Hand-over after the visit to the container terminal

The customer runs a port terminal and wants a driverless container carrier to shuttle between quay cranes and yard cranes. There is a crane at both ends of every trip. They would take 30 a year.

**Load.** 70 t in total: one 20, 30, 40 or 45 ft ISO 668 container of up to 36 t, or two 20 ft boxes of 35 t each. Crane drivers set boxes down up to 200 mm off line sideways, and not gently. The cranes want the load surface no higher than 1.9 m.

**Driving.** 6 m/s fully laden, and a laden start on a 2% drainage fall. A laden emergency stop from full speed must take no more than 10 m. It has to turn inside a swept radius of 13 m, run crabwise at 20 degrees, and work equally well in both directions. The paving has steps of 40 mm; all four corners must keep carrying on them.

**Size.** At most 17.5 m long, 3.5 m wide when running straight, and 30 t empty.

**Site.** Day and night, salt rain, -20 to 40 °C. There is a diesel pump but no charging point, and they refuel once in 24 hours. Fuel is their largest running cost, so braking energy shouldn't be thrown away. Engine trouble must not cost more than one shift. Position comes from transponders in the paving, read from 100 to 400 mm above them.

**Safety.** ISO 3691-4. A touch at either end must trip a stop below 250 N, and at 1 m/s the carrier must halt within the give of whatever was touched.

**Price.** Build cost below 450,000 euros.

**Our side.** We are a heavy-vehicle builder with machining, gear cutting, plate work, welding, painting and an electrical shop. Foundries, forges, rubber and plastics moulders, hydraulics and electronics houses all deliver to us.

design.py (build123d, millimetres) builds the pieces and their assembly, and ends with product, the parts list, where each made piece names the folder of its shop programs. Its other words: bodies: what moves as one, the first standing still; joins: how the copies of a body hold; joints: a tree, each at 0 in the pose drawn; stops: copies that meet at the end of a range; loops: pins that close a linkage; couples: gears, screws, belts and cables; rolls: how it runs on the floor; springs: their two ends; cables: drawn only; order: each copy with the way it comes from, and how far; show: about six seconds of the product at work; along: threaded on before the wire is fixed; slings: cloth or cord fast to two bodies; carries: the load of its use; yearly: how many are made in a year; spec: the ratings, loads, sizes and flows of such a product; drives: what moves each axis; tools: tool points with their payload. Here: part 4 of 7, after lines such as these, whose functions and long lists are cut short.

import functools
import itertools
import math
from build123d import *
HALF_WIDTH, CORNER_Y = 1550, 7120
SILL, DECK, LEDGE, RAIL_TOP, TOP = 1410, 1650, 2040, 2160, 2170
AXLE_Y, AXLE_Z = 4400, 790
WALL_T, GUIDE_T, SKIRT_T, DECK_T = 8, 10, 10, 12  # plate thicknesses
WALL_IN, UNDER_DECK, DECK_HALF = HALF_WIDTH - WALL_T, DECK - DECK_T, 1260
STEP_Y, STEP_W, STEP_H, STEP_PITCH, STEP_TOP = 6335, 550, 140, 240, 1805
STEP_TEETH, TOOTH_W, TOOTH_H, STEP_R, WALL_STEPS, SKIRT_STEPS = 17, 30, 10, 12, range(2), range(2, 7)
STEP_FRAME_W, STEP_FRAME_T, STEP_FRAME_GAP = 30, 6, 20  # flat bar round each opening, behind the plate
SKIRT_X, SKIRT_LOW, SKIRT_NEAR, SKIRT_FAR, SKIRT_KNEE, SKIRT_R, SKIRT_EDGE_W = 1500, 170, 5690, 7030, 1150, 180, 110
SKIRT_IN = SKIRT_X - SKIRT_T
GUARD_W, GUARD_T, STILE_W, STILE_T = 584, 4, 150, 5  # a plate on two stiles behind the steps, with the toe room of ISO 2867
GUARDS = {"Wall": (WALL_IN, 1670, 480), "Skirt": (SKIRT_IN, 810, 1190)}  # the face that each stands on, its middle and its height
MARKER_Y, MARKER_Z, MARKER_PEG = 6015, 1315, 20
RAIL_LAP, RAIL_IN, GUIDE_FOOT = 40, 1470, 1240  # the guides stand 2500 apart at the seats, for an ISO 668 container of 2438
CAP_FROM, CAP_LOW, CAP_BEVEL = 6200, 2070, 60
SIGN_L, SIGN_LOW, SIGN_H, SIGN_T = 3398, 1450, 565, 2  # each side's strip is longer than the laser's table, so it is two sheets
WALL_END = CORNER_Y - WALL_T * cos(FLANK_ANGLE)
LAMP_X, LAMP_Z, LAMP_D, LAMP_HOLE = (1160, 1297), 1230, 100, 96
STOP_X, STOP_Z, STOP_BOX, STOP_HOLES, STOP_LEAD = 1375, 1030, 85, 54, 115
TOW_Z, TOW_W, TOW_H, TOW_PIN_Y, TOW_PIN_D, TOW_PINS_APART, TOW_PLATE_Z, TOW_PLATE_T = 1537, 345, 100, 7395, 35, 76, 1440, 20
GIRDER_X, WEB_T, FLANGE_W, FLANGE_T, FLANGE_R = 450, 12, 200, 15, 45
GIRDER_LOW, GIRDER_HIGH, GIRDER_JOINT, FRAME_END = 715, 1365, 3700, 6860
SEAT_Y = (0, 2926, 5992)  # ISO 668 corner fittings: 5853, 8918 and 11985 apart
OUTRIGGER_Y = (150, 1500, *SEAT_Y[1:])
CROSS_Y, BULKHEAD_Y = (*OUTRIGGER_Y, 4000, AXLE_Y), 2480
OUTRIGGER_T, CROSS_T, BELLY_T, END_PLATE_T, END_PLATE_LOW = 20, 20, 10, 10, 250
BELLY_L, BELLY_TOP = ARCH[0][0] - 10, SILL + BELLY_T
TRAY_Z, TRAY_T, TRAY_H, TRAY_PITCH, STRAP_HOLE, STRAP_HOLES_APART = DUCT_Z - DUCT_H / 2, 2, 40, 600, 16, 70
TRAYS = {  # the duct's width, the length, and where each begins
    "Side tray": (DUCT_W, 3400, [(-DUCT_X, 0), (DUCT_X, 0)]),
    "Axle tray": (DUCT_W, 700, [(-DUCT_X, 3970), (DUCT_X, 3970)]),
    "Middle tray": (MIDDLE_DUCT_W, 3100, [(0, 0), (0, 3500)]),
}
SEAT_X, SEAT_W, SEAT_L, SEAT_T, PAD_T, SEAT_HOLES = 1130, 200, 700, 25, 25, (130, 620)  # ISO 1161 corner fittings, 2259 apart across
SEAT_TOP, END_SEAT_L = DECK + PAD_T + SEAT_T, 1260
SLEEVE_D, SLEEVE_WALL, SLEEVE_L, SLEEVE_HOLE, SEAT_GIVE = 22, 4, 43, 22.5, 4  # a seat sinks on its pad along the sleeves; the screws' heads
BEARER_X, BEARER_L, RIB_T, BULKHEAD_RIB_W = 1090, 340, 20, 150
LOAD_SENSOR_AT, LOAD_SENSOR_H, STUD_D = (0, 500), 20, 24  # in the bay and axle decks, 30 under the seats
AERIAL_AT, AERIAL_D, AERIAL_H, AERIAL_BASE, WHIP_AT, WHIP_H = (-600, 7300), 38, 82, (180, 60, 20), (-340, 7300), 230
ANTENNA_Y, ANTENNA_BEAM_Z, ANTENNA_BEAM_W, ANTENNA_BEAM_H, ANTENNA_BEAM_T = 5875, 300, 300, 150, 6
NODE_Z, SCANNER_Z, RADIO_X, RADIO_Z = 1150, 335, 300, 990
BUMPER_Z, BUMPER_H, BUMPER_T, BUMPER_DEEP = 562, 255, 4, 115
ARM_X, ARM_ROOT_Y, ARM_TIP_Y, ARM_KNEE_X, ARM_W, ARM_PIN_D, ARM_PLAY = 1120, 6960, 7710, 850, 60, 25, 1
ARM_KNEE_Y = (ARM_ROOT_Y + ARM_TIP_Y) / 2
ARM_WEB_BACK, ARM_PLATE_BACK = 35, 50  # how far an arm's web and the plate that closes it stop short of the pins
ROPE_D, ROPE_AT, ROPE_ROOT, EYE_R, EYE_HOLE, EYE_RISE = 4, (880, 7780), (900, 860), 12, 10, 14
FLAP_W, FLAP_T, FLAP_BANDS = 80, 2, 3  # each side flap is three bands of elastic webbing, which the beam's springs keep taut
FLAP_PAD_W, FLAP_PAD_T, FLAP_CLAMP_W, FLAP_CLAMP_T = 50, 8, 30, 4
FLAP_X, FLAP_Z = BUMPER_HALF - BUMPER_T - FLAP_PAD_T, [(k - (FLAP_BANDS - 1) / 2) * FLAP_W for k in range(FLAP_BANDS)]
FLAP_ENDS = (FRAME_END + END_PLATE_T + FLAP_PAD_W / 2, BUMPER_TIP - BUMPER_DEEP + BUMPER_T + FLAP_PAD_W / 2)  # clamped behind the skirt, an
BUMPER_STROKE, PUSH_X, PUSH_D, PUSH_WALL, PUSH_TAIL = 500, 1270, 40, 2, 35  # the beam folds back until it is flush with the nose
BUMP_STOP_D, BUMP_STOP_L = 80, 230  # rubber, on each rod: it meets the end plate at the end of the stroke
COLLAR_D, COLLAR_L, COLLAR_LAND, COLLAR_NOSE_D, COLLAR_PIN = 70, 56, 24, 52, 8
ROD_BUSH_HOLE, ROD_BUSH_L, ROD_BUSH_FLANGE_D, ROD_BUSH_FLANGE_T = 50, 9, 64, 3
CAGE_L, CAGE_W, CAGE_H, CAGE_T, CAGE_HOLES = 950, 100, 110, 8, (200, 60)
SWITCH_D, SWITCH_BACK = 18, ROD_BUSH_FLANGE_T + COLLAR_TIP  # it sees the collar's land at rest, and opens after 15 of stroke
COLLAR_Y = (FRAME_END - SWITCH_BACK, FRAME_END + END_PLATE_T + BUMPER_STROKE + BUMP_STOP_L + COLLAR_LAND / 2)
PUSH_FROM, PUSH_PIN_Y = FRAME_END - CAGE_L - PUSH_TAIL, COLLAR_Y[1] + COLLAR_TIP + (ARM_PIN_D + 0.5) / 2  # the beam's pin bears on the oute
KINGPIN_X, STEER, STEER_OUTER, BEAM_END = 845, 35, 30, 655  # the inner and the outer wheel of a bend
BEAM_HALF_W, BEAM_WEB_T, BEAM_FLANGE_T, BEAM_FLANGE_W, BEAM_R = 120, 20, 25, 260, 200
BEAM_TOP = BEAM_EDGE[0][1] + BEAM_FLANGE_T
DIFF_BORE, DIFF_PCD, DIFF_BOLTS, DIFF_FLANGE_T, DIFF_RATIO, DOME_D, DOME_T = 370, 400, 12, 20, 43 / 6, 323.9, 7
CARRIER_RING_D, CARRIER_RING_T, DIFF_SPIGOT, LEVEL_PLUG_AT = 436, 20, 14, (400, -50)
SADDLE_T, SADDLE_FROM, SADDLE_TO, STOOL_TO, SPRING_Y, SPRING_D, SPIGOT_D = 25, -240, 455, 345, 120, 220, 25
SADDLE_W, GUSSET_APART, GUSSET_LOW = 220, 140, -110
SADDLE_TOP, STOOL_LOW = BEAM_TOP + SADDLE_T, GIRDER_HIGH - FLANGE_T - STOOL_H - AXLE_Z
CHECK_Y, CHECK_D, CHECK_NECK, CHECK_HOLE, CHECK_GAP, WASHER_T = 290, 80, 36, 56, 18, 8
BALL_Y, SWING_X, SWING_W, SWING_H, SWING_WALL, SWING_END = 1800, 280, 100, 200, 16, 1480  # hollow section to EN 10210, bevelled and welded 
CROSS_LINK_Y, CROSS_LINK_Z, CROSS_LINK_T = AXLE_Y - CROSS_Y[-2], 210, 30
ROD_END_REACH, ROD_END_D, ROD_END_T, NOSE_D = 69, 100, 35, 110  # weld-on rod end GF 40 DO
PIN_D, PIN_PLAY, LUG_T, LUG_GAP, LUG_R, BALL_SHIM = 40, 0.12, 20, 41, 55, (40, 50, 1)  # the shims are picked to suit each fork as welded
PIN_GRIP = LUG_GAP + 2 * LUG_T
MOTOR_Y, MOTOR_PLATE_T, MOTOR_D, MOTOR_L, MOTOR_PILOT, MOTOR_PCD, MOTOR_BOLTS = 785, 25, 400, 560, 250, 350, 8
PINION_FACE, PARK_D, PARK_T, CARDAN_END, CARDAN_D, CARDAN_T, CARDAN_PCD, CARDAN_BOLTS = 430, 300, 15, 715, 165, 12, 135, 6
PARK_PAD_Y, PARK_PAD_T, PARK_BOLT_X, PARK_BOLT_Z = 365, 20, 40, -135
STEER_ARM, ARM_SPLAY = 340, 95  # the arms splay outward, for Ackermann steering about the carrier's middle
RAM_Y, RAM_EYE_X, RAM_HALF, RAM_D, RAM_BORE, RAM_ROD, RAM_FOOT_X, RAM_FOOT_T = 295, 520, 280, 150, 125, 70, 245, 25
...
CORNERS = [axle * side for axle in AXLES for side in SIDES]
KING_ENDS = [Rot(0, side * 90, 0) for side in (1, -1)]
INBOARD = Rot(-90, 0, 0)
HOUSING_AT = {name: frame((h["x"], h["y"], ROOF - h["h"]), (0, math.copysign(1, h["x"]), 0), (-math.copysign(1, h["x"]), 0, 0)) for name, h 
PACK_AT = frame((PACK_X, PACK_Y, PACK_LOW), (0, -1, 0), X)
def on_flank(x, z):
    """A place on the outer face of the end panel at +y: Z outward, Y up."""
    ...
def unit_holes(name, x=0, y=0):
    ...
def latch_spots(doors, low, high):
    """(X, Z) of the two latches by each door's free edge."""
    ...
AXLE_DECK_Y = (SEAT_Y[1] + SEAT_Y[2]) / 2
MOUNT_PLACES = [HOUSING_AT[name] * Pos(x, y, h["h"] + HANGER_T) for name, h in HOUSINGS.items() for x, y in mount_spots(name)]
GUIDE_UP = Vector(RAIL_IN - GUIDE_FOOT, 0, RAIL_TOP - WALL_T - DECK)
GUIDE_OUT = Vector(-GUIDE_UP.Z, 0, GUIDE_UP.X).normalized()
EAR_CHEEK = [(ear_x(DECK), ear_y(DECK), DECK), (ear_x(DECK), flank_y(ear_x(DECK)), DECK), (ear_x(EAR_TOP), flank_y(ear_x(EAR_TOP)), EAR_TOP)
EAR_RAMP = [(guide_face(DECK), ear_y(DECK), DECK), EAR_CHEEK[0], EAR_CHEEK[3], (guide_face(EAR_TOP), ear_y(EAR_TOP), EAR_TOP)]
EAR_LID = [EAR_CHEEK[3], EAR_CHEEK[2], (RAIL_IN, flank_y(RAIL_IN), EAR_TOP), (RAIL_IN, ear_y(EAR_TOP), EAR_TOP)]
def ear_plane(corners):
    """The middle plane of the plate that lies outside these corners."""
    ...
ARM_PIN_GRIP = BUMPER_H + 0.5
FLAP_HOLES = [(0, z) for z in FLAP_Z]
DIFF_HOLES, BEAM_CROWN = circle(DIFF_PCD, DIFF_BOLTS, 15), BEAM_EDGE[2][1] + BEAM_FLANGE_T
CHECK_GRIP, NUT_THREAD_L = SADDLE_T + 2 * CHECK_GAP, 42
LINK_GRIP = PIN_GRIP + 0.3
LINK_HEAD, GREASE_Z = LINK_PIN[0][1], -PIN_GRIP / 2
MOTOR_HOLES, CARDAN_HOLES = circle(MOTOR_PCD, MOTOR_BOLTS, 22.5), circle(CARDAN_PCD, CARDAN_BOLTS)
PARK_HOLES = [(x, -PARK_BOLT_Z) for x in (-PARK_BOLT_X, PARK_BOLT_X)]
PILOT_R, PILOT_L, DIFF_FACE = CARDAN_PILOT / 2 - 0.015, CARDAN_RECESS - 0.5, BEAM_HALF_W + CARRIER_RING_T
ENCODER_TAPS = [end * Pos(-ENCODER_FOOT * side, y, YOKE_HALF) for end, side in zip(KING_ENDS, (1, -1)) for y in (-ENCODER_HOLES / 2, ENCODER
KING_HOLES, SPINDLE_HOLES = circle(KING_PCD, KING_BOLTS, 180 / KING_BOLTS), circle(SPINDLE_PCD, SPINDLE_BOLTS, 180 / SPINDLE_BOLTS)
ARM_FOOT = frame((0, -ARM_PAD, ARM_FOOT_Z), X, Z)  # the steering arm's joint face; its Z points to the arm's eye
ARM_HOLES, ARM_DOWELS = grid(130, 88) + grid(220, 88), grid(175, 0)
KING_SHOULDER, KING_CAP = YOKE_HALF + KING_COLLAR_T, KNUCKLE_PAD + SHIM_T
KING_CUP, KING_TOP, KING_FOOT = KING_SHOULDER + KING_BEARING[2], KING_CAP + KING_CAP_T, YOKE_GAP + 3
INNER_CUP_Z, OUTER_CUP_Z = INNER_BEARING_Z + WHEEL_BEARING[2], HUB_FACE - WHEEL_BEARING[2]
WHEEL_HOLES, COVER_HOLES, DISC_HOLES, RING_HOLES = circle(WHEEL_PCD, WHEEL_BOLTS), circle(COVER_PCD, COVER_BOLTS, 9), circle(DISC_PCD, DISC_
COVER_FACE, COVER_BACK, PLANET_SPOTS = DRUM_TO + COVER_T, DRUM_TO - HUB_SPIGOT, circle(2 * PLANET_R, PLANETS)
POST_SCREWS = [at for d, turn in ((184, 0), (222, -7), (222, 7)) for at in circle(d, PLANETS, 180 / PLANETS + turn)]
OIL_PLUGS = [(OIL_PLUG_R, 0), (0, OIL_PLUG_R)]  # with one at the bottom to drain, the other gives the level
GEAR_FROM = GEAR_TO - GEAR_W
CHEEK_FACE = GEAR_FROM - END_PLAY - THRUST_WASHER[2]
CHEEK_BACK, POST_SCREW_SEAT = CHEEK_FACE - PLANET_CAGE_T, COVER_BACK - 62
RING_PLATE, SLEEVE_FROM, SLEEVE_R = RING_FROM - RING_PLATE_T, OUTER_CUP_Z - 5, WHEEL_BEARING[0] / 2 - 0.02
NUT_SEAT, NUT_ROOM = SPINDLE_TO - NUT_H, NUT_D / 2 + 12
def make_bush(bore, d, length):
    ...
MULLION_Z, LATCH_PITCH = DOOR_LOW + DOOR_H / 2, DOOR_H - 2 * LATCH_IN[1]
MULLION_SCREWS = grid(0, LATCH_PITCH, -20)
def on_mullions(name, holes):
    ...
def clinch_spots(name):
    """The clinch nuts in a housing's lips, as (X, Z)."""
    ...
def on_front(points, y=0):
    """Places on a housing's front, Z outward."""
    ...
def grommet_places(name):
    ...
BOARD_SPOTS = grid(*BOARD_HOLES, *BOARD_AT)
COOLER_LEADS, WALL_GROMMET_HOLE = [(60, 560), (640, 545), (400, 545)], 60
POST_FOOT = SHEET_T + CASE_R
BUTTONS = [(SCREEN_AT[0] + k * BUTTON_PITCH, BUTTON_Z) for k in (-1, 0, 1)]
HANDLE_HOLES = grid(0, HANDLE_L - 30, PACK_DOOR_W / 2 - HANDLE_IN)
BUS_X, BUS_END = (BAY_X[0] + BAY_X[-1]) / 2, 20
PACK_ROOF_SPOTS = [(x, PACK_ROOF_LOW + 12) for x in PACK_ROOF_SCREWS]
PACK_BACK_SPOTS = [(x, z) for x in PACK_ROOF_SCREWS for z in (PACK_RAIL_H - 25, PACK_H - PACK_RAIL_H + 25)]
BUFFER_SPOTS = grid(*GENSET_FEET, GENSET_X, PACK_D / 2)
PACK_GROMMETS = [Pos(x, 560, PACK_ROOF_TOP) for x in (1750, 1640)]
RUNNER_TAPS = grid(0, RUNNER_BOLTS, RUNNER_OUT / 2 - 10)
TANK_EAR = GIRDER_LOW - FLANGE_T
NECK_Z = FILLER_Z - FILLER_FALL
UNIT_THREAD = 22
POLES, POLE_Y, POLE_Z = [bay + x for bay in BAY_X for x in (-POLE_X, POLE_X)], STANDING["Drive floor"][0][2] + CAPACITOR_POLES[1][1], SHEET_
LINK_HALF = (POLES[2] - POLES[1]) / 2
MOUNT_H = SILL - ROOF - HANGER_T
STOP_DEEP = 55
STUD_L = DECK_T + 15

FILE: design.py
def make_proximity_switch(reach, tail=24):
    """An M18 barrel with a hexagon on z = 0; its sensing face lies `reach` below."""
    with BuildPart() as switch:
        with BuildSketch():
            RegularPolygon(12, 6, major_radius=False)
        extrude(amount=8)
        Cylinder(6, tail, align=BASED)
        Cylinder(SWITCH_D / 2, reach, align=HUNG)
    return switch.part


def make_panel_unit(w, h, hole_w, hole_h, wall, front, back):
    """A screen or fan that clips into a cut-out: its bezel lies on z = 0."""
    with BuildPart() as unit:
        with BuildSketch():
            RectangleRounded(w, h, 10)
        extrude(amount=front)
        with BuildSketch():
            RectangleRounded(hole_w - 0.4, hole_h - 0.4, 5)
        extrude(amount=-back)
        for side in (-1, 1):
            extrude(Plane.XZ * outline((side * (hole_w / 2 - 1), -wall), (side * (hole_w / 2 + 0.6), -wall), (side * (hole_w / 2 - 1), -wall - 10)), 30, both=True)
    return unit.part


def make_screen():
    with BuildPart() as screen:
        add(make_panel_unit(SCREEN_W, SCREEN_H, SCREEN_W - 30, SCREEN_H - 30, DOOR_T, 12, 55))
        with Locations((0, 0, 12)):
            Box(SCREEN_W - 70, SCREEN_H - 70, 8, mode=CUT)
    return screen.part


def make_filter(deep):
    with BuildPart() as fan:
        add(make_panel_unit(FAN_W, FAN_W, FAN_W - 30, FAN_W - 30, SHEET_T, 14, deep))
        with Locations((0, 0, 14)), GridLocations(0, 22, 1, 9):
            Box(FAN_W - 50, 12, 16, mode=CUT)
    return fan.part


def make_push_button():
    with BuildPart() as button:
        revolve(half_section([(0, 12), (11, 12), (11, 9), (15, 9), (15, 0), (11.1, 0), (11.1, -DOOR_T), (11.6, -DOOR_T), (10.5, -DOOR_T - 6), (10.5, -45), (0, -45)]), Axis.Z)
    return button.part


def make_hinge_pin():
    """The lower half of a weld-on hinge."""
    with BuildPart() as half:
        revolve(half_section([(0, -HINGE_L / 2), (HINGE_D / 2, -HINGE_L / 2, 5), (HINGE_D / 2, 0), (4.5, 0), (4.5, 35), (3.5, 36), (0, 36)]), Axis.Z)
    return half.part


def make_hinge_barrel():
    with BuildPart() as half:
        revolve(half_section([(0, HINGE_L / 2), (HINGE_D / 2, HINGE_L / 2, 5), (HINGE_D / 2, 0), (4.6, 0), (4.6, 37), (0, 37)]), Axis.Z)
    return half.part


LATCH_THREAD = 9


def make_door_latch():
    """A captive screw latch: its collar presses the door, and its M6 tip goes into a nut or thread under z = 0."""
    with BuildPart() as latch:
        revolve(half_section([(0, -LATCH_THREAD), (3, -LATCH_THREAD), (3, 0.5), (LATCH_D / 2 - 0.3, 0.5), (LATCH_D / 2 - 0.3, DOOR_DEEP), (14, DOOR_DEEP), (13, DOOR_DEEP + 5), (0, DOOR_DEEP + 5)]), Axis.Z)
        with Locations((0, 0, DOOR_DEEP + 5)):
            Box(8, 8, 10, mode=CUT)
    return latch.part


def make_door_handle():
    half = HANDLE_L / 2
    with BuildPart() as handle:
        extrude(Plane.YZ * outline((-half, 0), (30 - half, 0), (30 - half, 24, 6), (half - 30, 24, 6), (half - 30, 0), (half, 0), (half, 42, 15), (-half, 42, 15)), 15, both=True)
        with Locations(*grid(0, HANDLE_L - 30)):
            Cylinder(3, 14, align=BASED, mode=CUT)
    return handle.part


def make_container():
    half_w, half_l, (fit_w, fit_l, fit_h) = BOX_W / 2, BOX_L / 2, FITTING
    rib = outline((-0.37 * RIB_PITCH, 1), (-0.13 * RIB_PITCH, -RIB_DEEP), (0.13 * RIB_PITCH, -RIB_DEEP), (0.37 * RIB_PITCH, 1))
    with BuildPart() as box:
        with Locations((0, 0, 12)):
            Box(BOX_W - 10, BOX_L - 10, BOX_H - 24, align=BASED)
        with Locations(*[(x, y, z) for x, y in grid(BOX_W - fit_w, BOX_L - fit_l) for z in (0, BOX_H - fit_h)]):
            Box(fit_w, fit_l, fit_h, align=BASED)
        with BuildSketch(Plane.XY.offset(170)):
            for turn, reach, count in ((90, half_w, 42), (-90, half_w, 42), (180, half_l, 7)):
                with Locations(*[Rot(0, 0, turn) * Pos((k - (count - 1) / 2) * RIB_PITCH, reach - 5) for k in range(count)]):
                    add(rib)
        extrude(amount=BOX_H - 260, mode=CUT)
        with Locations((0, -half_l, 0)):  # gooseneck tunnel
            Box(1030, 6300, 120, align=BASED, mode=CUT)
        with Locations((0, half_l, 170)):  # doors and their locking bars
            Box(BOX_W - 2 * fit_w, 120, BOX_H - 300, align=BASED, mode=CUT)
        with Locations(*[(x, half_l - 35, 160) for x in (-750, -250, 250, 750)]):
            Cylinder(17, BOX_H - 280, align=BASED)
    return box.part


# ---------------------------------------------------------------- screws and nuts

def make_hex_bolt(size, length):
    flats, high, _ = HEXAGON[size]
    with BuildPart() as bolt:
        with BuildSketch():
            RegularPolygon(flats / 2, 6, major_radius=False)
        extrude(amount=high)
        Cylinder(size / 2, length, align=HUNG)
    return bolt.part


def make_socket_screw(size, length, sunk=False):
    with BuildPart() as screw:
        Cylinder(size / 2, length, align=HUNG)
        if sunk:
            Cone(size / 2, size * SUNK_HEAD / 2, size * (SUNK_HEAD - 1) / 2, align=HUNG)
        else:
            Cylinder({3: 2.75, 6: 5, 8: 6.5, 10: 8}.get(size, 0.75 * size), size, align=BASED)
        with BuildSketch(Plane.XY.offset(0 if sunk else size)):
            RegularPolygon((0.32 if sunk else 0.42) * size, 6, major_radius=False)
        extrude(amount=-0.4 * size, mode=CUT)
    return screw.part


def make_nut(size, flats=None, high=None, insert=False):
    flats, high = flats or HEXAGON[size][0], high or HEXAGON[size][2]
    with BuildPart() as nut:
        with BuildSketch():
            RegularPolygon(flats / 2, 6, major_radius=False)
        extrude(amount=high)
        if insert:
            Cylinder(0.45 * flats, high + 0.3 * size, align=BASED)
        Cylinder(size / 2, 2 * high, align=BASED, mode=CUT)
    return nut.part


def make_standoff():
    return make_bush(3, STANDOFF_D, STANDOFF)


def make_clinch_nut():
    with BuildPart() as nut:
        revolve(half_section([(3, -0.9), (CLINCH_D / 2, -0.9), (CLINCH_D / 2, 0), (5.5, 0), (5.5, 4), (3, 4)]), Axis.Z)
    return nut.part


def make_dowel():
    with BuildPart() as dowel:
        Cylinder(DOWEL_D / 2, DOWEL_L, align=BASED)
        chamfer(dowel.edges().filter_by(GeomType.CIRCLE), LEAD_IN)
    return dowel.part


def make_spring_pin():
    return make_bush(COLLAR_PIN - 3, COLLAR_PIN, COLLAR_D)


# ---------------------------------------------------------------- where every copy stands; end A first, then -x before +x

def within(parents, *places):
    return [parent * place for parent in parents for place in places]


def quarters(*series):
    """Several mirrored series, merged quarter by quarter."""
    return [place for quarter in zip(*series) for place in quarter]


def level(points, z):
    return [Pos(x, y, z) for x, y in points]


def pointing(at, way, across=None):
    """A place whose Z points this way."""
    return Location(Plane(at, x_dir=across, z_dir=way))


FLIP, MINUS_X, MINUS_Y, DOWN = Rot(180, 0, 0), (-1, 0, 0), (0, -1, 0), (0, 0, -1)
SIGNS = (-1, 1)

# frame
BEARERS = [(0, 1), (2, -1), (2, 1), (3, -1), (3, 1)]  # the outrigger's number, and the way the bearer points
CAPS = {"Corner cap": (0, 3), "Mirrored cap": (1, 2)}  # the quarters that each hand fits
PLACES = {
    "Middle web": mirrored((GIRDER_X, 0, 0), Y, Z),
    "End web": mirrored((GIRDER_X, 0, 0), Y, Z),
    "Middle flange": mirrored((GIRDER_X, 0, 0), Y, Z),

    "End flange": mirrored((GIRDER_X, (GIRDER_JOINT + FRAME_END) / 2, GIRDER_HIGH - FLANGE_T / 2), X, Y),
    "Cross member": within(ENDS, *[frame((0, y, 0), X, Z) for y in sorted(CROSS_Y)]),
    "Bulkhead": within(ENDS, frame((0, BULKHEAD_Y, 0), X, Z)),
    "Bulkhead rib": within(ENDS, Pos(0, BULKHEAD_Y - (CROSS_T + BULKHEAD_RIB_W) / 2, AXLE_Z)),
    **{name: within(ENDS, *within(level(starts, TRAY_Z), Rot(0, 0, 90))) for name, (*_, starts) in TRAYS.items()},
    "Seat bearer": quarters(*[mirrored((BEARER_X, OUTRIGGER_Y[k] + toward * OUTRIGGER_T / 2, 0), (0, toward, 0), Z) for k, toward in BEARERS]),
    "Middle bearer": mirrored((BEARER_X, 0, (BELLY_TOP + UNDER_DECK) / 2), Y, Z, ends=[1]),
    "Outrigger": quarters(*[mirrored((0, y, 0), X, Z) for y in OUTRIGGER_Y]),
    **{f"{name} belly": [Pos(0, 0, SILL)] for name in ("Cooler", "Drive", "Pack", "Control")},
    "Corner plate": mirrored((0, 0, SILL + BELLY_T / 2), X, Y),
    "Seat deck": level([(0, y) for y in (-SEAT_Y[2], -SEAT_Y[1], *SEAT_Y)], DECK),
    "Bay deck": within(ENDS, Pos(0, SEAT_Y[1] / 2, DECK)),
    "Axle deck": within(ENDS, Pos(0, AXLE_DECK_Y, DECK)),
    "Nose deck": within(ENDS, Pos(0, 0, DECK)),
    "End plate": within(ENDS, frame((0, FRAME_END + END_PLATE_T / 2, 0), X, Z)),
    "Tow plate": within(ENDS, Pos(0, 0, TOW_PLATE_Z)),
    "Tow pin": within(ENDS, *level(grid(TOW_PINS_APART, 0, 0, TOW_PIN_Y), TOW_PLATE_Z)),
    "Middle wall": mirrored((HALF_WIDTH - WALL_T / 2, 0, 0), Y, Z),
    "Arch wall": mirrored((HALF_WIDTH - WALL_T / 2, 0, 0), Y, Z),
    "Arch liner": mirrored(((WALL_IN + DECK_HALF) / 2, 0, 0), Y, Z),
    "Top rail": quarters(*[mirrored((0, WALL_END * k / 4, 0), X, Z) for k in (1, 3)]),
    "Side guide": quarters(*[mirrored(Vector(GUIDE_FOOT, WALL_END * k / 4, DECK) + GUIDE_OUT * GUIDE_T / 2, Y, GUIDE_UP) for k in (1, 3)]),
    **{name: [mirrored((0, (CAP_FROM + WALL_END) / 2, 0), X, Z)[q] for q in fits] for name, fits in CAPS.items()},
    "Skirt": mirrored((SKIRT_X - SKIRT_T / 2, 0, 0), Y, Z),
    "Skirt edge": mirrored((SKIRT_IN - SKIRT_EDGE_W / 2, 0, 0), Y, Z),
    "Step frame": quarters(*[mirrored((face - STEP_FRAME_W / 2, STEP_Y, STEP_TOP - k * STEP_PITCH), Y, Z) for face, steps in ((WALL_IN, WALL_STEPS), (SKIRT_IN, SKIRT_STEPS)) for k in steps]),
    **{f"{name} stile": quarters(*[mirrored((face - STILE_W / 2, STEP_Y + side * (GUARD_W - STILE_T) / 2, z), X, Y) for side in SIGNS]) for name, (face, z, _) in GUARDS.items()},
    **{f"{name} guard": mirrored((face - STILE_W - GUARD_T / 2, STEP_Y, z), Y, Z) for name, (face, z, _) in GUARDS.items()},
    "End panel": ENDS,
    **{name: mirrored(plane.origin, plane.x_dir, plane.y_dir) for name, plane in zip(("Ear cheek", "Ear ramp", "Ear lid"), map(ear_plane, (EAR_CHEEK, EAR_RAMP, EAR_LID)))},
    "Antenna beam": within(ENDS, Pos(0, ANTENNA_Y, ANTENNA_BEAM_Z)),
    "Sign board": mirrored((HALF_WIDTH + SIGN_T / 2, SIGN_L / 2 + 1, SIGN_LOW + SIGN_H / 2), Y, Z),
}

SEATS = [(side * SEAT_X, y) for y in sorted({sign * y for y in SEAT_Y for sign in SIGNS}) for side in SIGNS]
LAMPS = within(ENDS, *[on_flank(side * x, LAMP_Z) for side in SIGNS for x in LAMP_X])
STOPS = within(ENDS, *[on_flank(side * STOP_X, STOP_Z) for side in SIGNS])
PLACES |= {
    **{name: level(SEATS[2:-2], z) for name, z in (("Seat pad", DECK), ("Seat", SEAT_TOP))},
    **{name: within(ENDS, *level(SEATS[-2:], z)) for name, z in (("End seat pad", DECK), ("End seat", SEAT_TOP))},
    "Seat sleeve": within(level(SEATS, DECK), *spots(grid(*SEAT_HOLES))),
    "Seat screw": within(level(SEATS, SEAT_TOP - SEAT_GIVE), *spots(grid(*SEAT_HOLES))),
    "Load sensor": within(quarters(PLACES["Bay deck"], PLACES["Axle deck"]), Pos(LOAD_SENSOR_AT)),
    **{name: within(PLACES["Nose deck"], Pos(at)) for name, at in (("Aerial base", AERIAL_AT), ("Aerial", AERIAL_AT), ("Whip aerial", WHIP_AT))},
    "Lamp grommet": LAMPS,
    "Lamp": LAMPS,
    "Marker lamp": [pointing((side * SKIRT_X, end * MARKER_Y, MARKER_Z), (side, 0, 0), (0, side, 0)) for end in SIGNS for side in SIGNS],
    "Stop box": STOPS,
    "Stop button": within(STOPS, Pos(0, 0, STOP_DEEP)),
    "Stop box screw": within(STOPS, *spots(grid(0, STOP_HOLES), -WALL_T, down=True)),
    "Lead grommet": within(STOPS, Pos(0, -STOP_LEAD)),
    "Container": [Pos(0, BOX_Y, SEAT_TOP)],
}

# fuel tank
FILLER = Pos(*FILLER_AT, SILL)
ON_TANK = {
    "Tank body": [Pos(0, 0, TANK_LOW)],
    **{name: [frame((0, end * (TANK_L - TANK_T) / 2, TANK_LOW), X, Z)] for end, name in zip(SIGNS, ("Tank end", "Neck end"))},
    "Tank baffle": [frame((0, y, TANK_LOW), X, Z) for y in TANK_BAFFLES],
    "Tank lid": [Pos(0, 0, TANK_LOW + TANK_H)],
    "Tank bracket": within(ENDS, Pos(0, 0, TANK_EAR)),
    "Tank bolt": spots([(side * TANK_BOLT_X, y) for side in SIGNS for y in TANK_BOLT_Y], TANK_EAR - WALL_T, down=True),
    "Filler neck": [pointing((NECK_X, TANK_L / 2, NECK_Z), Y)],
    "Tank boss": [Pos(0, SENDER_Y, TANK_LOW + TANK_H), Pos(0, DRAIN_Y, TANK_LOW) * FLIP],
    "Fuel sender": [Pos(0, SENDER_Y, TANK_LOW + TANK_H + BOSS_H)],
    "Tank plug": [Pos(0, DRAIN_Y, TANK_LOW - BOSS_H) * FLIP],
}
PLACES |= {
    **{name: within([Pos(0, TANK_Y, 0)], *places) for name, places in ON_TANK.items()},
    "Fuel filler": [FILLER],
    "Filler screw": within([FILLER], *spots(unit_holes("Fuel filler"), -10, down=True)),
}

# bumpers
BUMPERS = within(ENDS, Pos(0, 0, BUMPER_Z))
ARM_PINS = [(ARM_X, ARM_ROOT_Y), (ARM_KNEE_X, ARM_KNEE_Y), (ARM_X, ARM_TIP_Y)]
ARM_PIVOTS = quarters(*[mirrored((x, y, BUMPER_Z), X, Y) for x, y in (*ARM_PINS, (PUSH_X, PUSH_PIN_Y))])
ARM_HEADS = [Pos(pivot.position) * Pos(0, 0, BUMPER_H / 2) for pivot in ARM_PIVOTS]
PUSH_RODS = [pointing((side * PUSH_X, end * PUSH_FROM, BUMPER_Z), (0, end, 0), X) for end in SIGNS for side in SIGNS]
COLLARS = within(PUSH_RODS, *[Pos(0, 0, y - PUSH_FROM) for y in COLLAR_Y])
FLAP_PADS = [frame((side * FLAP_X, end * y, BUMPER_Z), (0, -side, 0), Z) for end in SIGNS for side in SIGNS for y in FLAP_ENDS]
CAGE_BACK = PUSH_TAIL + CAGE_T
CAGES = [Pos(side * PUSH_X, end * FRAME_END, BUMPER_Z) * Rot(0, 0, 90 - 90 * end) for end in SIGNS for side in SIGNS]
FOLDING_ARMS = {name: mirrored((*a, BUMPER_Z), (b[0] - a[0], b[1] - a[1], 0), (a[1] - b[1], b[0] - a[0], 0)) for name, a, b in zip(("Root", "Tip"), ARM_PINS, ARM_PINS[1:])}
ROPES = [((side * ROPE_AT[0], ROPE_AT[1], BUMPER_Z + BUMPER_H / 2 + EYE_RISE), (-side * ROPE_ROOT[0], FRAME_END + END_PLATE_T + EYE_RISE, ROPE_ROOT[1] + 2 * side * ROPE_D)) for side in SIGNS]
PLACES |= {
    "Bumper face": BUMPERS,
    "Bumper flange": within(BUMPERS, *[Pos(0, 0, sign * (BUMPER_H - BUMPER_T) / 2) for sign in SIGNS]),
    "Side flap": quarters(*[mirrored((FLAP_X - FLAP_T / 2, sum(FLAP_ENDS) / 2, BUMPER_Z + z), Y, Z) for z in FLAP_Z]),
    "Flap pad": FLAP_PADS,
    "Flap clamp": within(FLAP_PADS, Pos(0, 0, FLAP_T)),
    "Flap screw": within(FLAP_PADS, *spots(FLAP_HOLES, FLAP_T + FLAP_CLAMP_T)),
    "Arm bracket": mirrored((*ARM_PINS[0], BUMPER_Z), X, Y),
    **{f"{name} arm": places for name, places in FOLDING_ARMS.items()},
    **{f"{name} plate": within(places, frame((ARM_PLATE_BACK, (BUMPER_T - ARM_W) / 2, 0), X, Z)) for name, places in FOLDING_ARMS.items()},
    "Rope eye": within(ENDS, *[place for tip, root in ROPES for place in (frame(tip, X, Z), frame(root, X, Y))]),
    "Arm pin": ARM_HEADS,
    "Arm washer": within(ARM_HEADS, Pos(0, 0, -ARM_PIN_GRIP) * FLIP),
    "Arm nut": within(ARM_HEADS, Pos(0, 0, -ARM_PIN_GRIP - 3) * FLIP),
    "Push rod": PUSH_RODS,
    "Collar": COLLARS,
    "Bump stop": within(COLLARS[1::2], Pos(0, 0, -COLLAR_LAND / 2)),
    "Collar pin": within(COLLARS, INBOARD * Pos(0, 0, -COLLAR_D / 2)),
    "Rod bush": within(PUSH_RODS, Pos(0, 0, FRAME_END - PUSH_FROM) * FLIP, Pos(0, 0, CAGE_BACK)),
    "Push spring": within(PUSH_RODS, Pos(0, 0, CAGE_BACK + ROD_BUSH_FLANGE_T)),
    "Spring cage": CAGES,
    "Cage screw": within(CAGES, *[pointing((x, -CAGE_T, z), MINUS_Y) for x, z in grid(*CAGE_HOLES)]),
    "Bumper switch": within(CAGES, pointing((CAGE_W / 2 + CAGE_T, -SWITCH_BACK, 0), X)),
}

# axle modules
OUTBOARD, BEAM_FACE = Rot(90, 0, 0), Pos(0, BEAM_HALF_W, 0)
SPRING_SEATS = grid(2 * GIRDER_X, 2 * SPRING_Y)
CHECK_RODS = level(grid(2 * GIRDER_X, 0, 0, CHECK_Y), SADDLE_TOP + CHECK_GAP)
BALL, LINK_ENDS = (0, BALL_Y, 0), [(side * SWING_X, CROSS_LINK_Y, CROSS_LINK_Z) for side in SIGNS]
ROD_ENDS = [pointing(BALL, X, MINUS_Y), *[pointing(at, MINUS_Y, (-side, 0, 0)) for side, at in zip(SIGNS, LINK_ENDS)]]
TIE_ENDS = [((side * RAM_EYE_X, -RAM_Y, 0), (side * (KINGPIN_X + ARM_SPLAY), -STEER_ARM, 0)) for side in SIGNS]
TIE_RODS = [pointing((Vector(a) + Vector(b)) / 2, Z, Vector(b) - Vector(a)) for a, b in TIE_ENDS]
PIN_HEADS = within([*ROD_ENDS, *[Pos(at) for ends in TIE_ENDS for at in ends]], Pos(0, 0, PIN_GRIP / 2))
SHOULDERS = [*within(CHECK_RODS, Pos(0, 0, -CHECK_GRIP) * FLIP), *within(PIN_HEADS, Pos(0, 0, -LINK_GRIP) * FLIP)]
LUG_SIDES = [sign * (LUG_GAP + LUG_T) / 2 for sign in SIGNS]
DRIVE_LINE = within(AXLES, INBOARD)
ON_AXLE = {
    "Drive web": [BEAM_FACE * INBOARD],
    "Steering web": [HALF_TURN * BEAM_FACE * INBOARD],
    "Beam dome": [HALF_TURN * BEAM_FACE * INBOARD],
    "Beam flange": [frame(ORIGIN, X, up) for up in (DOWN, Z)],
    "Beam rib": [frame((side * RAM_FOOT_X, 0, 0), Y, Z) for side in SIGNS],
    "Axle plug": [FLIP * Pos(0, 0, BEAM_CROWN), HALF_TURN * BEAM_FACE * INBOARD * Pos(LEVEL_PLUG_AT)],
    "Axle breather": [Pos(0, 0, BEAM_CROWN)],
    "Saddle gusset": [frame((side * GIRDER_X + x, 0, 0), Y, Z) for side in SIGNS for x, _ in grid(GUSSET_APART, 0)],
    "Saddle": level(grid(2 * GIRDER_X, 0), BEAM_TOP),
    "Spring stool": level(grid(2 * GIRDER_X, 0), STOOL_LOW),
    "Stool web": [frame((side * GIRDER_X, (SADDLE_FROM + STOOL_TO) / 2, STOOL_LOW + SADDLE_T), Y, Z) for side in SIGNS],
    "Stool rib": [frame((side * GIRDER_X, y, STOOL_LOW + SADDLE_T), X, Z) for side in SIGNS for y in (SADDLE_FROM + RIB_T / 2, STOOL_TO - RIB_T / 2)],
    "Rubber spring": level(SPRING_SEATS, SADDLE_TOP),
    "Check rod": CHECK_RODS,
    "Swing arm": [Pos(side * SWING_X, BEAM_HALF_W, 0) * INBOARD for side in SIGNS],
    "Swing tube": [frame((0, SWING_END + SWING_W / 2, 0), Y, Z)],
    "Swing nose": [Pos(0, BALL_Y - ROD_END_REACH, 0) * INBOARD],
    "Nose gusset": [frame((0, SWING_END + SWING_W, 0), (0, 0, side), Y) for side in SIGNS],
    "Motor plate": [Pos(0, MOTOR_Y, 0) * INBOARD],
    "Ball lug": [frame((x, BALL_Y, 0), Y, Z) for x in LUG_SIDES],
    "Axle lug": [Pos(0, y, 0) * frame(LINK_ENDS[0], X, Z) for y in LUG_SIDES],
    "Frame lug": [Pos(0, y, 0) * frame(LINK_ENDS[1], X, Z) for y in LUG_SIDES],
    "Cross link": [pointing((0, CROSS_LINK_Y, CROSS_LINK_Z), X, Y)],
    "Rod end": ROD_ENDS,
    "Rod end ball": ROD_ENDS,
    "Link pin": PIN_HEADS,
    "Pin nipple": within(PIN_HEADS, Pos(0, 0, LINK_HEAD)),
    "Ball shim": within(ROD_ENDS, *[turn * Pos(0, 0, -LUG_GAP / 2) for turn in (HERE, FLIP)]),
    "Stop washer": SHOULDERS,
    "Pin nut": within(SHOULDERS, Pos(0, 0, WASHER_T)),
    "Steering barrel": [Pos(0, -RAM_Y, 0)],
    "Steering rod": [Pos(0, -RAM_Y, 0)],
    "Barrel bolt": [pointing((x, -BEAM_HALF_W - RAM_FOOT_T, z), MINUS_Y, X) for x, z in RAM_HOLES],
    "Tie plate": within(TIE_RODS, *[Pos(0, 0, z) for z in LUG_SIDES]),
    "Tie web": within(TIE_RODS, OUTBOARD),
    "Wheel sensor": [side * spot for side, spot in zip(SIDES, spots(SENSOR_HOLES, CHEEK_Z, down=True))],
    "Crown wheel": [Rot(0, 90, 0)],
    "Encoder bracket": SIDES[:1],
    "Bracket screw": within(SIDES[:1], *within(ENCODER_TAPS[:2], Pos(0, 0, BRACKET_T))),
    "Steering encoder": [SIDES[0] * KING_ENDS[0] * Pos(0, 0, ENCODER_X)],
    "Encoder screw": within([SIDES[0] * KING_ENDS[0]], *spots(grid(0, ENCODER_HOLES), ENCODER_X + BRACKET_T)),
    "Encoder magnet": [SIDES[0] * KING_ENDS[0] * Pos(0, 0, KING_TOP)],
}
ON_DRIVE_LINE = {
    "Final drive": [HERE],
    "Pinion": [HERE],
    "Final drive bolt": spots(DIFF_HOLES, DIFF_FACE + DIFF_FLANGE_T),
    "Carrier ring": [Pos(0, 0, BEAM_HALF_W)],
    "Carrier O-ring": [Pos(0, 0, DIFF_FACE - 3 - GROOVE_W / 2)],
    "Parking disc": [Pos(0, 0, PINION_FACE)],
    "Parking caliper": [HERE],
    "Parking bolt": spots(PARK_HOLES, PARK_PAD_Y, down=True),
    "Cardan shaft": [Pos(0, 0, PINION_FACE + PARK_T)],
    "Pinion bolt": spots(CARDAN_HOLES, PINION_FACE + PARK_T + CARDAN_T),
    "Rotor bolt": spots(CARDAN_HOLES, CARDAN_END - CARDAN_T, down=True),
    "Motor stator": [Pos(0, 0, MOTOR_Y)],
    "Motor rotor": [Pos(0, 0, MOTOR_Y)],
    "Motor bolt": spots(MOTOR_HOLES, MOTOR_Y - MOTOR_PLATE_T, down=True),
}
WHEEL_BEARINGS = [Pos(0, 0, INNER_CUP_Z) * FLIP, Pos(0, 0, OUTER_CUP_Z)]
PLANET_PLACES = [Pos(x, y, GEAR_FROM) * Rot(0, 0, 180 / PLANET_TEETH * (k % 2 == 0)) for k, (x, y) in enumerate(PLANET_SPOTS)]
ON_CORNER = {
    **{name: [HERE] for name in ("Yoke", "Knuckle", "Half shaft", "Joint bell", "Spindle", "Hub", "Brake disc", "Brake caliper", "Gear drum", "Planet carrier", "Planet cage", "Sun shaft", "Ring gear", "Ring carrier")},
    **{name: [Pos(0, 0, YOKE_THROAT - 2 - YOKE_BEARING[2] / 2)] for name in ("Yoke race", "Yoke bearing")},
    "Yoke seal": [Pos(0, 0, YOKE_THROAT - 4 - YOKE_BEARING[2] - YOKE_SEAL[2])],
    "King seal": within(KING_ENDS, Pos(0, 0, KING_SHOULDER - KING_SEAL[2] - 1)),
    "King shim": within(KING_ENDS, Pos(0, 0, KNUCKLE_PAD)),
    **{name: within(KING_ENDS, Pos(0, 0, KING_CUP) * FLIP) for name in ("King cup", "King cone")},
    "Kingpin": KING_ENDS,
    "King cover": KING_ENDS,
    "King nipple": within(KING_ENDS, Pos(*KING_NIPPLE, KING_TOP)),
    "Kingpin bolt": within(KING_ENDS, *spots(KING_HOLES, KING_TOP)),
    "Steering arm": [ARM_FOOT],
    "Arm bolt": within([ARM_FOOT], *spots(ARM_HOLES, ARM_FOOT_T)),
    "Arm dowel": within([ARM_FOOT], *spots(ARM_DOWELS, -DOWEL_L / 2)),
    "Arm bush": [pointing((-ARM_T / 2, -STEER_ARM, ARM_SPLAY), X)],
    "Spindle bearing": [Pos(0, 0, SPINDLE_FROM)],
    "Spindle seal": [Pos(0, 0, SPINDLE_FROM + SPINDLE_BEARING[2])],
    "Spindle bolt": spots(SPINDLE_HOLES, SPINDLE_FLANGE),
    "Caliper bolt": spots(CALIPER_HOLES, EAR_BACK, down=True),
    "Hub seal": [Pos(0, 0, HUB_FROM)],
    "Wheel cup": WHEEL_BEARINGS,
    "Wheel cone": WHEEL_BEARINGS,
    "Disc bolt": spots(DISC_HOLES, HUB_FROM, down=True),
    "Ring screw": spots(RING_HOLES, RING_PLATE, down=True),
    "Spindle nut": [Pos(0, 0, NUT_SEAT)],
    "Drum O-ring": [Pos(0, 0, HUB_FACE + 3 + GROOVE_W / 2), Pos(0, 0, DRUM_TO - 3 - GROOVE_W / 2)],
    "Planet pin": spots(PLANET_SPOTS),
    "Planet": PLANET_PLACES,
    "Needle bearing": PLANET_PLACES,
    "Thrust washer": within(spots(PLANET_SPOTS), Pos(0, 0, CHEEK_FACE), Pos(0, 0, COVER_FLOOR) * FLIP),
    "Post screw": spots(POST_SCREWS, POST_SCREW_SEAT, down=True),
    "Cover bolt": spots(COVER_HOLES, COVER_FACE),
    "Oil plug": spots(OIL_PLUGS, COVER_FACE),
    **{name: [Pos(0, 0, TYRE_Z)] for name in ("Rim", "Rim ring", "Tyre")},
    "Wheel bolt": spots(WHEEL_HOLES, HUB_FACE + RIM_DISC_T),
}
for parents, table in ((AXLES, ON_AXLE), (DRIVE_LINE, ON_DRIVE_LINE), (CORNERS, ON_CORNER)):
    PLACES |= {name: within(parents, *places) for name, places in table.items()}


def put_in(name, *places):
    PLACES.setdefault(name, []).extend(places)


# cabinets, cooler and power pack
CABINETS = ("Drive", "Hydraulic", "Control")
DOOR_NAMES = {"Drive": ("Switch door", "Wide door", "Drive door"), "Hydraulic": ("Hydraulic door",), "Control": ("Screen door", "Control door"), "Pack": ("Pack door",) * 3}
DOOR_SEALS = {door: width for name in CABINETS for door, (_, width, _) in zip(DOOR_NAMES[name], HOUSINGS[name]["doors"])}
END_NAMES = {"Control": ("Fan end", "Fan end"), "Cooler": ("Cooler end", "Resistor end")}

DOOR_HINGES = []  # the numbers of each door's hinges


def hang_doors(housing, at, doors, low, high, post_face, hinges):
    for name, (left, width, hand) in zip(DOOR_NAMES[housing], doors):
        middle, z = left + width / 2, low + high / 2
        put_in(name, at * frame((middle, 0, z), X, Z) * Rot(0, 0, 90 - 90 * hand))
        for half in ("Hinge pin", "Hinge barrel"):
            put_in(half, *[at * Pos(middle - hand * (width + HINGE_D) / 2, post_face - HINGE_D / 2, z + rise) for rise in hinges])
        DOOR_HINGES.append(range(len(PLACES["Hinge pin"]))[-len(hinges):])
    put_in("Door latch", *within([at], *on_front(latch_spots(doors, low, high))))


for housing, h in HOUSINGS.items():
    at, (middle, *_) = HOUSING_AT[housing], h["hanger"]
    put_in(f"{housing} shell", at)
    put_in(f"{housing} roof", at)
    put_in(f"{housing} hanger", at * Pos(middle, MOUNT_IN, h["h"]), at * Pos(middle, h["d"] - MOUNT_IN, h["h"]) * HALF_TURN)
    put_in("Roof grommet", *within([at], *grommet_places(housing)))
    put_in("Clinch nut", *[at * pointing((x, SHEET_T, z), Y) for x, z in clinch_spots(housing)])
    put_in("Door mullion", *within([at], *on_front([(x, MULLION_Z) for x in h["mullions"]], SHEET_T)))
    put_in("Mullion screw", *within([at], *on_front(on_mullions(housing, MULLION_SCREWS))))
    for side, name in zip(SIGNS, END_NAMES.get(housing, ("Cabinet end",) * 2)):
        x, turned = side * (h["l"] - SHEET_T) / 2, name == "Fan end" and side < 0  # upside down, its window is the air's inlet
        put_in(name, at * (frame((x, h["d"], h["h"]), MINUS_Y, DOWN) if turned else frame((x, 0, 0), Y, Z)))
    if housing in CABINETS:
        corner = (h["l"] - POST_W) / 2 - SHEET_T
        put_in(f"{housing} shelf", at)
        put_in("Cabinet post", *[at * Pos(x, SHEET_T + POST_D / 2, POST_FOOT) for x in (-corner, *h["posts"], corner)])
        hang_doors(housing, at, h["doors"], DOOR_LOW, DOOR_H, SHEET_T, HINGES)
hang_doors("Pack", PACK_AT, PACK_DOORS, PACK_DOOR_LOW, PACK_DOOR_H, 0, PACK_HINGES)
put_in("Roof grommet", *within([PACK_AT], *PACK_GROMMETS))

DRIVE_AT, HYDRAULIC_AT, CONTROL_AT, COOLER_AT = HOUSING_AT.values()
SEATINGS = {  # each face that units stand on: its place and the sheet's thickness
    **{f"{name} floor": (at * Pos(0, 0, SHEET_T), SHEET_T) for name, at in HOUSING_AT.items()},
    **{f"{name} shelf": (HOUSING_AT[name] * Pos(0, 0, SHELF_Z), SHEET_T) for name in CABINETS},
    "Cooler end": (COOLER_AT * frame((HOUSINGS["Cooler"]["l"] / 2, 0, 0), Y, Z), SHEET_T),
    "Pack floor": (PACK_AT * Pos(0, 0, PACK_FLOOR), PACK_FLOOR_T),
}
STATIONS = [(name, SEATINGS[where][0] * Pos(x, y), SEATINGS[where][1]) for where, units in STANDING.items() for name, x, y in units]
STATIONS += [(name, end * place, t) for name, place, t in (("Antenna", Pos(0, ANTENNA_Y, ANTENNA_BEAM_Z) * FLIP, ANTENNA_BEAM_T),
                                                           ("Scanner", frame((0, FRAME_END + END_PLATE_T, SCANNER_Z), MINUS_X, Z), END_PLATE_T),
                                                           *((name, frame((side * RADIO_X, FRAME_END + END_PLATE_T, RADIO_Z), MINUS_X, Z), END_PLATE_T) for side, name in zip(SIGNS, ("Radio", "Horn"))),
                                                           ("Node", frame((0, FRAME_END, NODE_Z), X, Z), END_PLATE_T)) for end in ENDS]
UNIT_SCREWS = {}  # the numbers of the screws that hold each kind of unit
for name, place, t in STATIONS:
    holes = within([place], *spots(unit_holes(name), -t, down=True))
    put_in(name, place)
    put_in("Unit screw", *holes)
    UNIT_SCREWS.setdefault(name, []).extend(range(len(PLACES["Unit screw"]) - len(holes), len(PLACES["Unit screw"])))


def on_drive_back(z):
    return [DRIVE_AT * frame((x, HOUSINGS["Drive"]["d"], z), MINUS_X, Z) for x in DRIVE_FANS]


HOOD_MIDDLE, BUS_Z, BOARD_Z = HOOD_LOW + HOOD_H / 2, SHELF_Z + UNITS["Converter"][2] + BUS_POST, SHELF_Z - SHEET_T + STANDOFF
SCREEN_DOOR = PLACES["Screen door"][0] * Pos(0, 0, DOOR_DEEP)
PLACES |= {
    "Housing mount": MOUNT_PLACES,
    "Mount bolt": within(MOUNT_PLACES, Pos(0, 0, -HANGER_T - SHEET_T) * FLIP),
    "Mount screw": within(MOUNT_PLACES, *spots(grid(MOUNT_HOLES, 0), MOUNT_H - MOUNT_PLATE_T, down=True)),
    "Hood cheek": [COOLER_AT * frame((0, 0, HOOD_MIDDLE), (side, 0, 0), Y) for side in SIGNS],
    "Hood lid": [COOLER_AT * Pos(0, 0, z) for z in (HOOD_LOW - SHEET_T, HOOD_LOW + HOOD_H)],
    "Slat": [COOLER_AT * Pos(0, 2 * SHEET_T - HOOD_DEEP, HOOD_MIDDLE + (k - (SLATS - 1) / 2) * SLAT_PITCH) for k in range(SLATS)],
    "Hood screw": within([COOLER_AT], *on_front(HOOD_SCREWS, -SHEET_T)),
    "Bus bar": [DRIVE_AT * Pos(BUS_X, y, BUS_Z) for y in BUS_Y],
    **{name: within([DRIVE_AT], *level([(x, y) for y in BUS_Y for x in BAY_X], BUS_Z + BUS_T)) for name in ("Bus screw", "Bus cap")},
    "Standoff": within([CONTROL_AT], *level(BOARD_SPOTS, SHELF_Z - SHEET_T)),
    "Stop board": [CONTROL_AT * Pos(*BOARD_AT, BOARD_Z)],
    "Board screw": within([CONTROL_AT], *level(BOARD_SPOTS, BOARD_Z + BOARD_T)),
    "Screen": [SCREEN_DOOR * Pos(SCREEN_AT)],
    "Push button": within([SCREEN_DOOR], *spots(BUTTONS)),
    "Filter fan": [PLACES["Fan end"][1] * Pos(*FAN_AT, SHEET_T / 2), *on_drive_back(DRIVE_FAN_Z)],
    "Outlet filter": on_drive_back(OUTLET_Z),
    "Door switch": [DRIVE_AT * pointing((x, SHELF_FRONT + SHEET_T, z), Y, X) for x, z in DOOR_SWITCHES],
    "Pole boot": [DRIVE_AT * pointing((x, POLE_Y, POLE_Z), MINUS_Y) for x in POLES if abs(x - BUS_X) > LINK_HALF],
    "Service plug": [DRIVE_AT * frame((BUS_X, POLE_Y, POLE_Z), X, Z)],
    "Inlet filter": [PLACES["Fan end"][0] * Pos(*FAN_AT, -SHEET_T / 2) * FLIP],
    "Wall grommet": within([SEATINGS["Cooler end"][0]], *spots(COOLER_LEADS)),
    **{f"{door} seal": PLACES[door] for door in DOOR_SEALS},
    "Door handle": within(PLACES["Pack door"], Pos(PACK_DOOR_W / 2 - HANDLE_IN, 0, DOOR_DEEP)),
    "Handle screw": within(PLACES["Pack door"], *spots(HANDLE_HOLES, DOOR_DEEP - DOOR_T, down=True)),
}

PACK_MIDDLE, PACK_CORNER = Pos(0, PACK_D / 2, 0), (PACK_L - PACK_TUBE) / 2
PACK_ENDS = within([PACK_MIDDLE], *within(ENDS, Pos(PACK_L / 2, 0, PACK_H)))
GENSET = Pos(GENSET_X, PACK_D / 2, PACK_FLOOR + BUFFER_H)
ON_PACK = {
    "Pack post": level(grid(2 * PACK_CORNER, PACK_D - PACK_TUBE, 0, PACK_D / 2), -PACK_FOOT),
    **{f"{face} {rail}": [PACK_MIDDLE * turn * Pos(0, (PACK_TUBE - PACK_D) / 2, z)] for face, turn in (("Back", HALF_TURN), ("Front", HERE)) for rail, z in (("sill", PACK_RAIL_H / 2), ("head", PACK_H - PACK_RAIL_H / 2))},
    "Pack mullion": [Pos(PACK_MID_POST, PACK_TUBE / 2, PACK_RAIL_H)],
    "Pack cross tube": [Pos(x, PACK_TUBE, z) * INBOARD for stations, z in ((PACK_CROSS_X, PACK_TUBE / 2), ((-PACK_CORNER, PACK_CORNER), PACK_H - PACK_TUBE / 2)) for x in stations],
    "Pack floor": [Pos(0, 0, PACK_FLOOR)],
    "Heat shield": [Pos(0, 0, PACK_FLOOR)],
    "Pack end": [frame((side * PACK_CORNER, PACK_D / 2, PACK_H / 2), Y, Z) for side in SIGNS],
    "Pack back": [frame((0, PACK_D, 0), X, Z)],
    "Pack roof": [HERE],
    "Pack screw": [*(pointing((x, PACK_D + DOOR_T, z), Y) for x, z in PACK_BACK_SPOTS), *(pointing((x, y, z), (0, y, 0)) for y in (-SHEET_T, PACK_D + SHEET_T) for x, z in PACK_ROOF_SPOTS)],
    "Pack runner": PACK_ENDS,
    "Pack ledge": PACK_ENDS,
    "Runner bolt": within(PACK_ENDS, *spots(RUNNER_TAPS, -LEDGE_T, down=True)),
    "Engine mount": level(BUFFER_SPOTS, PACK_FLOOR),
    "Engine mount bolt": spots(BUFFER_SPOTS, PACK_TUBE, down=True),
    "Engine bolt": level(BUFFER_SPOTS, PACK_FLOOR + BUFFER_H + FOOT_T),
    "Engine": [GENSET],
    "Generator": [GENSET],
}
PLACES |= {name: within([PACK_AT], *places) for name, places in ON_PACK.items()}


def copies(name, piece):
    return [place * piece for place in PLACES[name]]


SCREWS = {  # standard, thread, length
    "Seat screw": ("ISO10642", 12, 60), "Stop box screw": ("ISO4762", 6, 20), "Tank bolt": ("ISO4017", 12, 25), "Filler screw": ("ISO4017", 10, 20),
    "Flap screw": ("ISO4017", 6, 12), "Cage screw": ("ISO4017", 10, 20), "Barrel bolt": ("ISO4017", 20, 45), "Bracket screw": ("ISO4017", 10, 25),
    "Encoder screw": ("ISO4762", 6, 16), "Final drive bolt": ("ISO4017", 12, 35), "Parking bolt": ("ISO4017", 12, 40), "Pinion bolt": ("ISO4017", 12, 45),
    "Rotor bolt": ("ISO4017", 12, 30), "Motor bolt": ("ISO4017", 16, 50), "Kingpin bolt": ("ISO4017", 16, 60), "Spindle bolt": ("ISO4017", 20, 60), "Arm bolt": ("ISO4017", 20, 60), "Post screw": ("ISO4762", 12, 80),
    "Caliper bolt": ("ISO4017", 20, 80), "Disc bolt": ("ISO4017", 16, 50), "Ring screw": ("ISO10642", 10, 30), "Cover bolt": ("ISO4017", 12, 170),
    "Wheel bolt": ("ISO4017", 20, 45), "Unit screw": ("ISO4017", 10, 20), "Mount bolt": ("ISO4017", 16, 35), "Mount screw": ("ISO4017", 10, 20),
    "Hood screw": ("ISO4017", 6, 12), "Bus screw": ("ISO4017", 10, 25), "Board screw": ("ISO4762", 3, 8), "Handle screw": ("ISO4762", 6, 14),
    "Pack screw": ("ISO4017", 6, 12), "Runner bolt": ("ISO4017", 16, 30), "Engine mount bolt": ("ISO4017", 16, 25), "Engine bolt": ("ISO4017", 16, 40), "Mullion screw": ("ISO4017", 6, 10),
}
SENSOR_REACH, SWITCH_REACH = HUB_FROM - HEXAGON[16][1] - 1.5 - CHEEK_Z, (CAGE_W - COLLAR_D) / 2 + CAGE_T - 3
DOOR_REACH = SHELF_FRONT + SHEET_T + DOOR_DEEP - DOOR_T - 3
PLUG_L, SEAL, LEAD_HOLE = 14, (SEAL_LAND, WHEEL_BEARING[1], 15), 18


def make_screw(name):
    standard, size, length = SCREWS[name]
    return make_hex_bolt(size, length) if standard == "ISO4017" else make_socket_screw(size, length, sunk=standard == "ISO10642")


def screws(name):
    return copies(name, make_screw(name))


# ---------------------------------------------------------------- pieces

S355, DC01, C45, CRMO, CASE = "structural steel S355", "steel DC01", "steel C45", "alloy steel 42CrMo4", "case-hardening steel 16MnCr5"
ORANGE, GREY, DARK, YELLOW, PALE = "#e85d10 paint", "#8d8f8c paint", "#3a3c3e paint", "#dcbb0a paint", "#d5d8de paint"
ZINCED, BRIGHT, BLACKENED, RUBBER, BLACK = "zinc steel", "steel", "blackened steel", "black rubber", "black plastic"

MADE = {
    (S355, ORANGE): ["Middle web", "End web", "Middle flange", "End flange", "Cross member", "Bulkhead", "Bulkhead rib", "Outrigger", "Seat bearer", "Middle bearer", "Cooler belly", "Drive belly", "Pack belly", "Control belly", "Corner plate",
                     "Seat deck", "Bay deck", "Axle deck", "Nose deck", "Tow plate", "Tow pin", *TRAYS, "Middle wall", "Arch wall", "Arch liner", "Top rail", "Corner cap", "Mirrored cap", "Skirt", "Skirt edge", "Step frame", "End panel",
                     "Ear lid", "Pack ledge", "Drive hanger", "Hydraulic hanger", "Control hanger", "Cooler hanger", "Cabinet post", "Door mullion"],
    (S355, GREY): ["Side guide", "Ear cheek", "Ear ramp", "End plate", "Antenna beam"],
    (S355, YELLOW): ["Bumper face", "Bumper flange", "Root arm", "Tip arm", "Root plate", "Tip plate", "Arm bracket", "Rope eye", "Flap pad"],
    (S355, DARK): ["Wall stile", "Skirt stile", "Wall guard", "Skirt guard", "Tank body", "Tank end", "Neck end", "Tank baffle", "Tank lid", "Tank bracket", "Tank boss", "Filler neck", "Drive web", "Steering web", "Carrier ring", "Beam flange", "Beam rib", "Saddle", "Saddle gusset", "Spring stool", "Stool web",
                   "Stool rib", "Check rod", "Swing arm", "Swing tube", "Swing nose", "Nose gusset", "Motor plate", "Ball lug", "Axle lug", "Frame lug", "Cross link", "Tie plate", "Tie web"],
    (S355, ZINCED): ["Seat sleeve", "Spring cage", "Collar", "Flap clamp", "Stop washer", "Encoder bracket", "Pack post", "Front sill", "Back sill", "Front head", "Back head", "Pack mullion", "Pack cross tube",
                     "Pack floor", "Heat shield", "Pack end", "Pack runner"],
    (DC01, ORANGE): [*(f"{name} {part}" for name in HOUSINGS for part in ("shell", "roof")), *(f"{name} shelf" for name in CABINETS), "Cabinet end", "Fan end", "Cooler end", "Resistor end",
                     *sorted({door for doors in DOOR_NAMES.values() for door in doors}), "Hood cheek", "Hood lid", "Slat", "Pack back", "Pack roof"],
    (DC01, BRIGHT): ["King shim"],
    ("phosphor bronze", "bronze"): ["Rod bush"],
    ("stainless steel 304", "stainless steel"): ["Push rod"],
    ("wear steel 450 HB", PALE): ["Seat", "End seat"],
    ("rubber NR", RUBBER): ["Seat pad", "End seat pad"],
    ("fabric", "#62614a fabric"): ["Side flap"],
    ("aluminium 5052-H32", PALE): ["Sign board"],
    ("copper", ORANGE): ["Bus bar"],  # insulated with epoxy powder, but for its tinned joint faces
    ("FR4", "green plastic"): ["Stop board"],
    ("spring steel", DARK): ["Push spring"],
    (C45, ZINCED): ["Arm pin"],
    (C45, BRIGHT): ["Brake disc", "Parking disc"],
    (C45, YELLOW): ["Gear drum"],
    (CRMO, YELLOW): ["Planet carrier"],
    (CRMO, BLACKENED): ["Link pin", "Kingpin", "King cover", "Planet cage", "Spindle", "Ring carrier", "Ring gear"],
    (CASE, BRIGHT): ["Sun shaft", "Planet", "Planet pin"],
    (CRMO, DARK): ["Yoke", "Knuckle", "Steering arm"],
    ("ductile iron", YELLOW): ["Hub"],
}


def thread(size, start, end, male=False, pitch=None):
    return {"male": male, "d": size, "pitch": pitch or PITCH[size], "from": list(start), "to": list(end)}


def tapped(size, points, z, depth):
    return [thread(size, (x, y, z), (x, y, z + depth)) for x, y in points]


def bought(what, finish, kg, threads=(), material="steel", **more):
    return {"bought": what, "finish": finish, "material": material, "grams": round(1000 * kg), **({"threads": list(threads)} if threads else {}), **more}


def unit(name, what, finish, kg, threads=(), material="aluminium"):
    return {name: bought(what, finish, kg, [*tapped(10, unit_holes(name), 0, UNIT_THREAD), *threads], material)}


AXLE_GEARBOX = "steer-drive axle gearbox 43:6 with differential and constant-velocity shafts"
MOTOR = "water-cooled AC traction motor 700 V 120 kW with resolver"
RAM, ROD_END, WHEEL = f"through-rod hydraulic cylinder 125/70 x {RAM_STROKE}, 180 bar", "weld-on rod end GF 40 DO", "port tyre 18.00-25 40 PR, normal tread (1615), on rim 13.00-25/2.5"
GENERATOR_SET, ENCODER, STOP, HINGE = "diesel generator set 152 kW with starter 24 V 4 kW", "two-channel absolute angle encoder 24 V, CAN", "emergency stop station, two break contacts, 24 V", "weld-on hinge 16 x 100"
AERIAL, DECK_STUD = "WLAN vehicle aerial", [thread(STUD_D, ORIGIN, (0, 0, -STUD_L), True, 1.5)]
BOUGHT = {
    **{name: {"bought": f"{standard} M{size}x{length}"} for name, (standard, size, length) in SCREWS.items()},
    "Pin nut": {"bought": "ISO7040 M24"},
    "Arm nut": {"bought": "ISO7040 M16"},
    "Arm washer": {"bought": "ISO7089 M16"},
    "Clinch nut": {"bought": "CLINCH M6"},
    "Bump stop": bought(f"hollow rubber bump stop {BUMP_STOP_D} x {PUSH_D} x {BUMP_STOP_L}, 80 Shore A", RUBBER, 1, material="rubber NR"),
    "Standoff": {"bought": f"STANDOFF M3x{STANDOFF}"},
    "Drum O-ring": bought("O-ring 320 x 3.5 NBR", RUBBER, 0.012, material="rubber NBR"),
    "Carrier O-ring": bought("O-ring 360 x 3.5 NBR", RUBBER, 0.014, material="rubber NBR"),
    "Ball shim": bought("shim washer DIN 988 40 x 50 x 1", BRIGHT, 0.006),
    "Axle breather": bought("breather and filler plug M24 x 1.5 with sealing ring", ZINCED, 0.15, [thread(PLUG_D, ORIGIN, (0, 0, -PLUG_L), True, 1.5)]),
    "Collar pin": bought("spring pin ISO 8752 8 x 70", BLACKENED, 0.017, material="spring steel"),
    "Container": bought("ISO 668 container 1AA", "#f0700f paint", 3750, prop=True),
    "Load sensor": bought("ultrasonic container sensor 24 V", BLACK, 0.2, DECK_STUD, "PBT"),
    "Aerial base": bought(AERIAL, BLACK, 0.3, DECK_STUD, "ASA"),
    "Aerial": bought(AERIAL, "white plastic", 0.05, material="ASA"),
    "Whip aerial": bought("whip aerial 433 MHz for the remote stop", "stainless steel", 0.15, DECK_STUD, "stainless steel"),
    "Lamp": bought("round LED lamp 100, 24 V 8 W", "white plastic", 0.2, material="PC"),
    "Lamp grommet": bought("lamp grommet 96", RUBBER, 0.05, material="rubber EPDM"),
    "Lead grommet": bought("cable grommet 18", RUBBER, 0.003, material="rubber EPDM"),
    "Roof grommet": bought("multi-cable entry 90", RUBBER, 0.04, material="rubber EPDM"),
    "Wall grommet": bought("cable grommet 60", RUBBER, 0.02, material="rubber EPDM"),
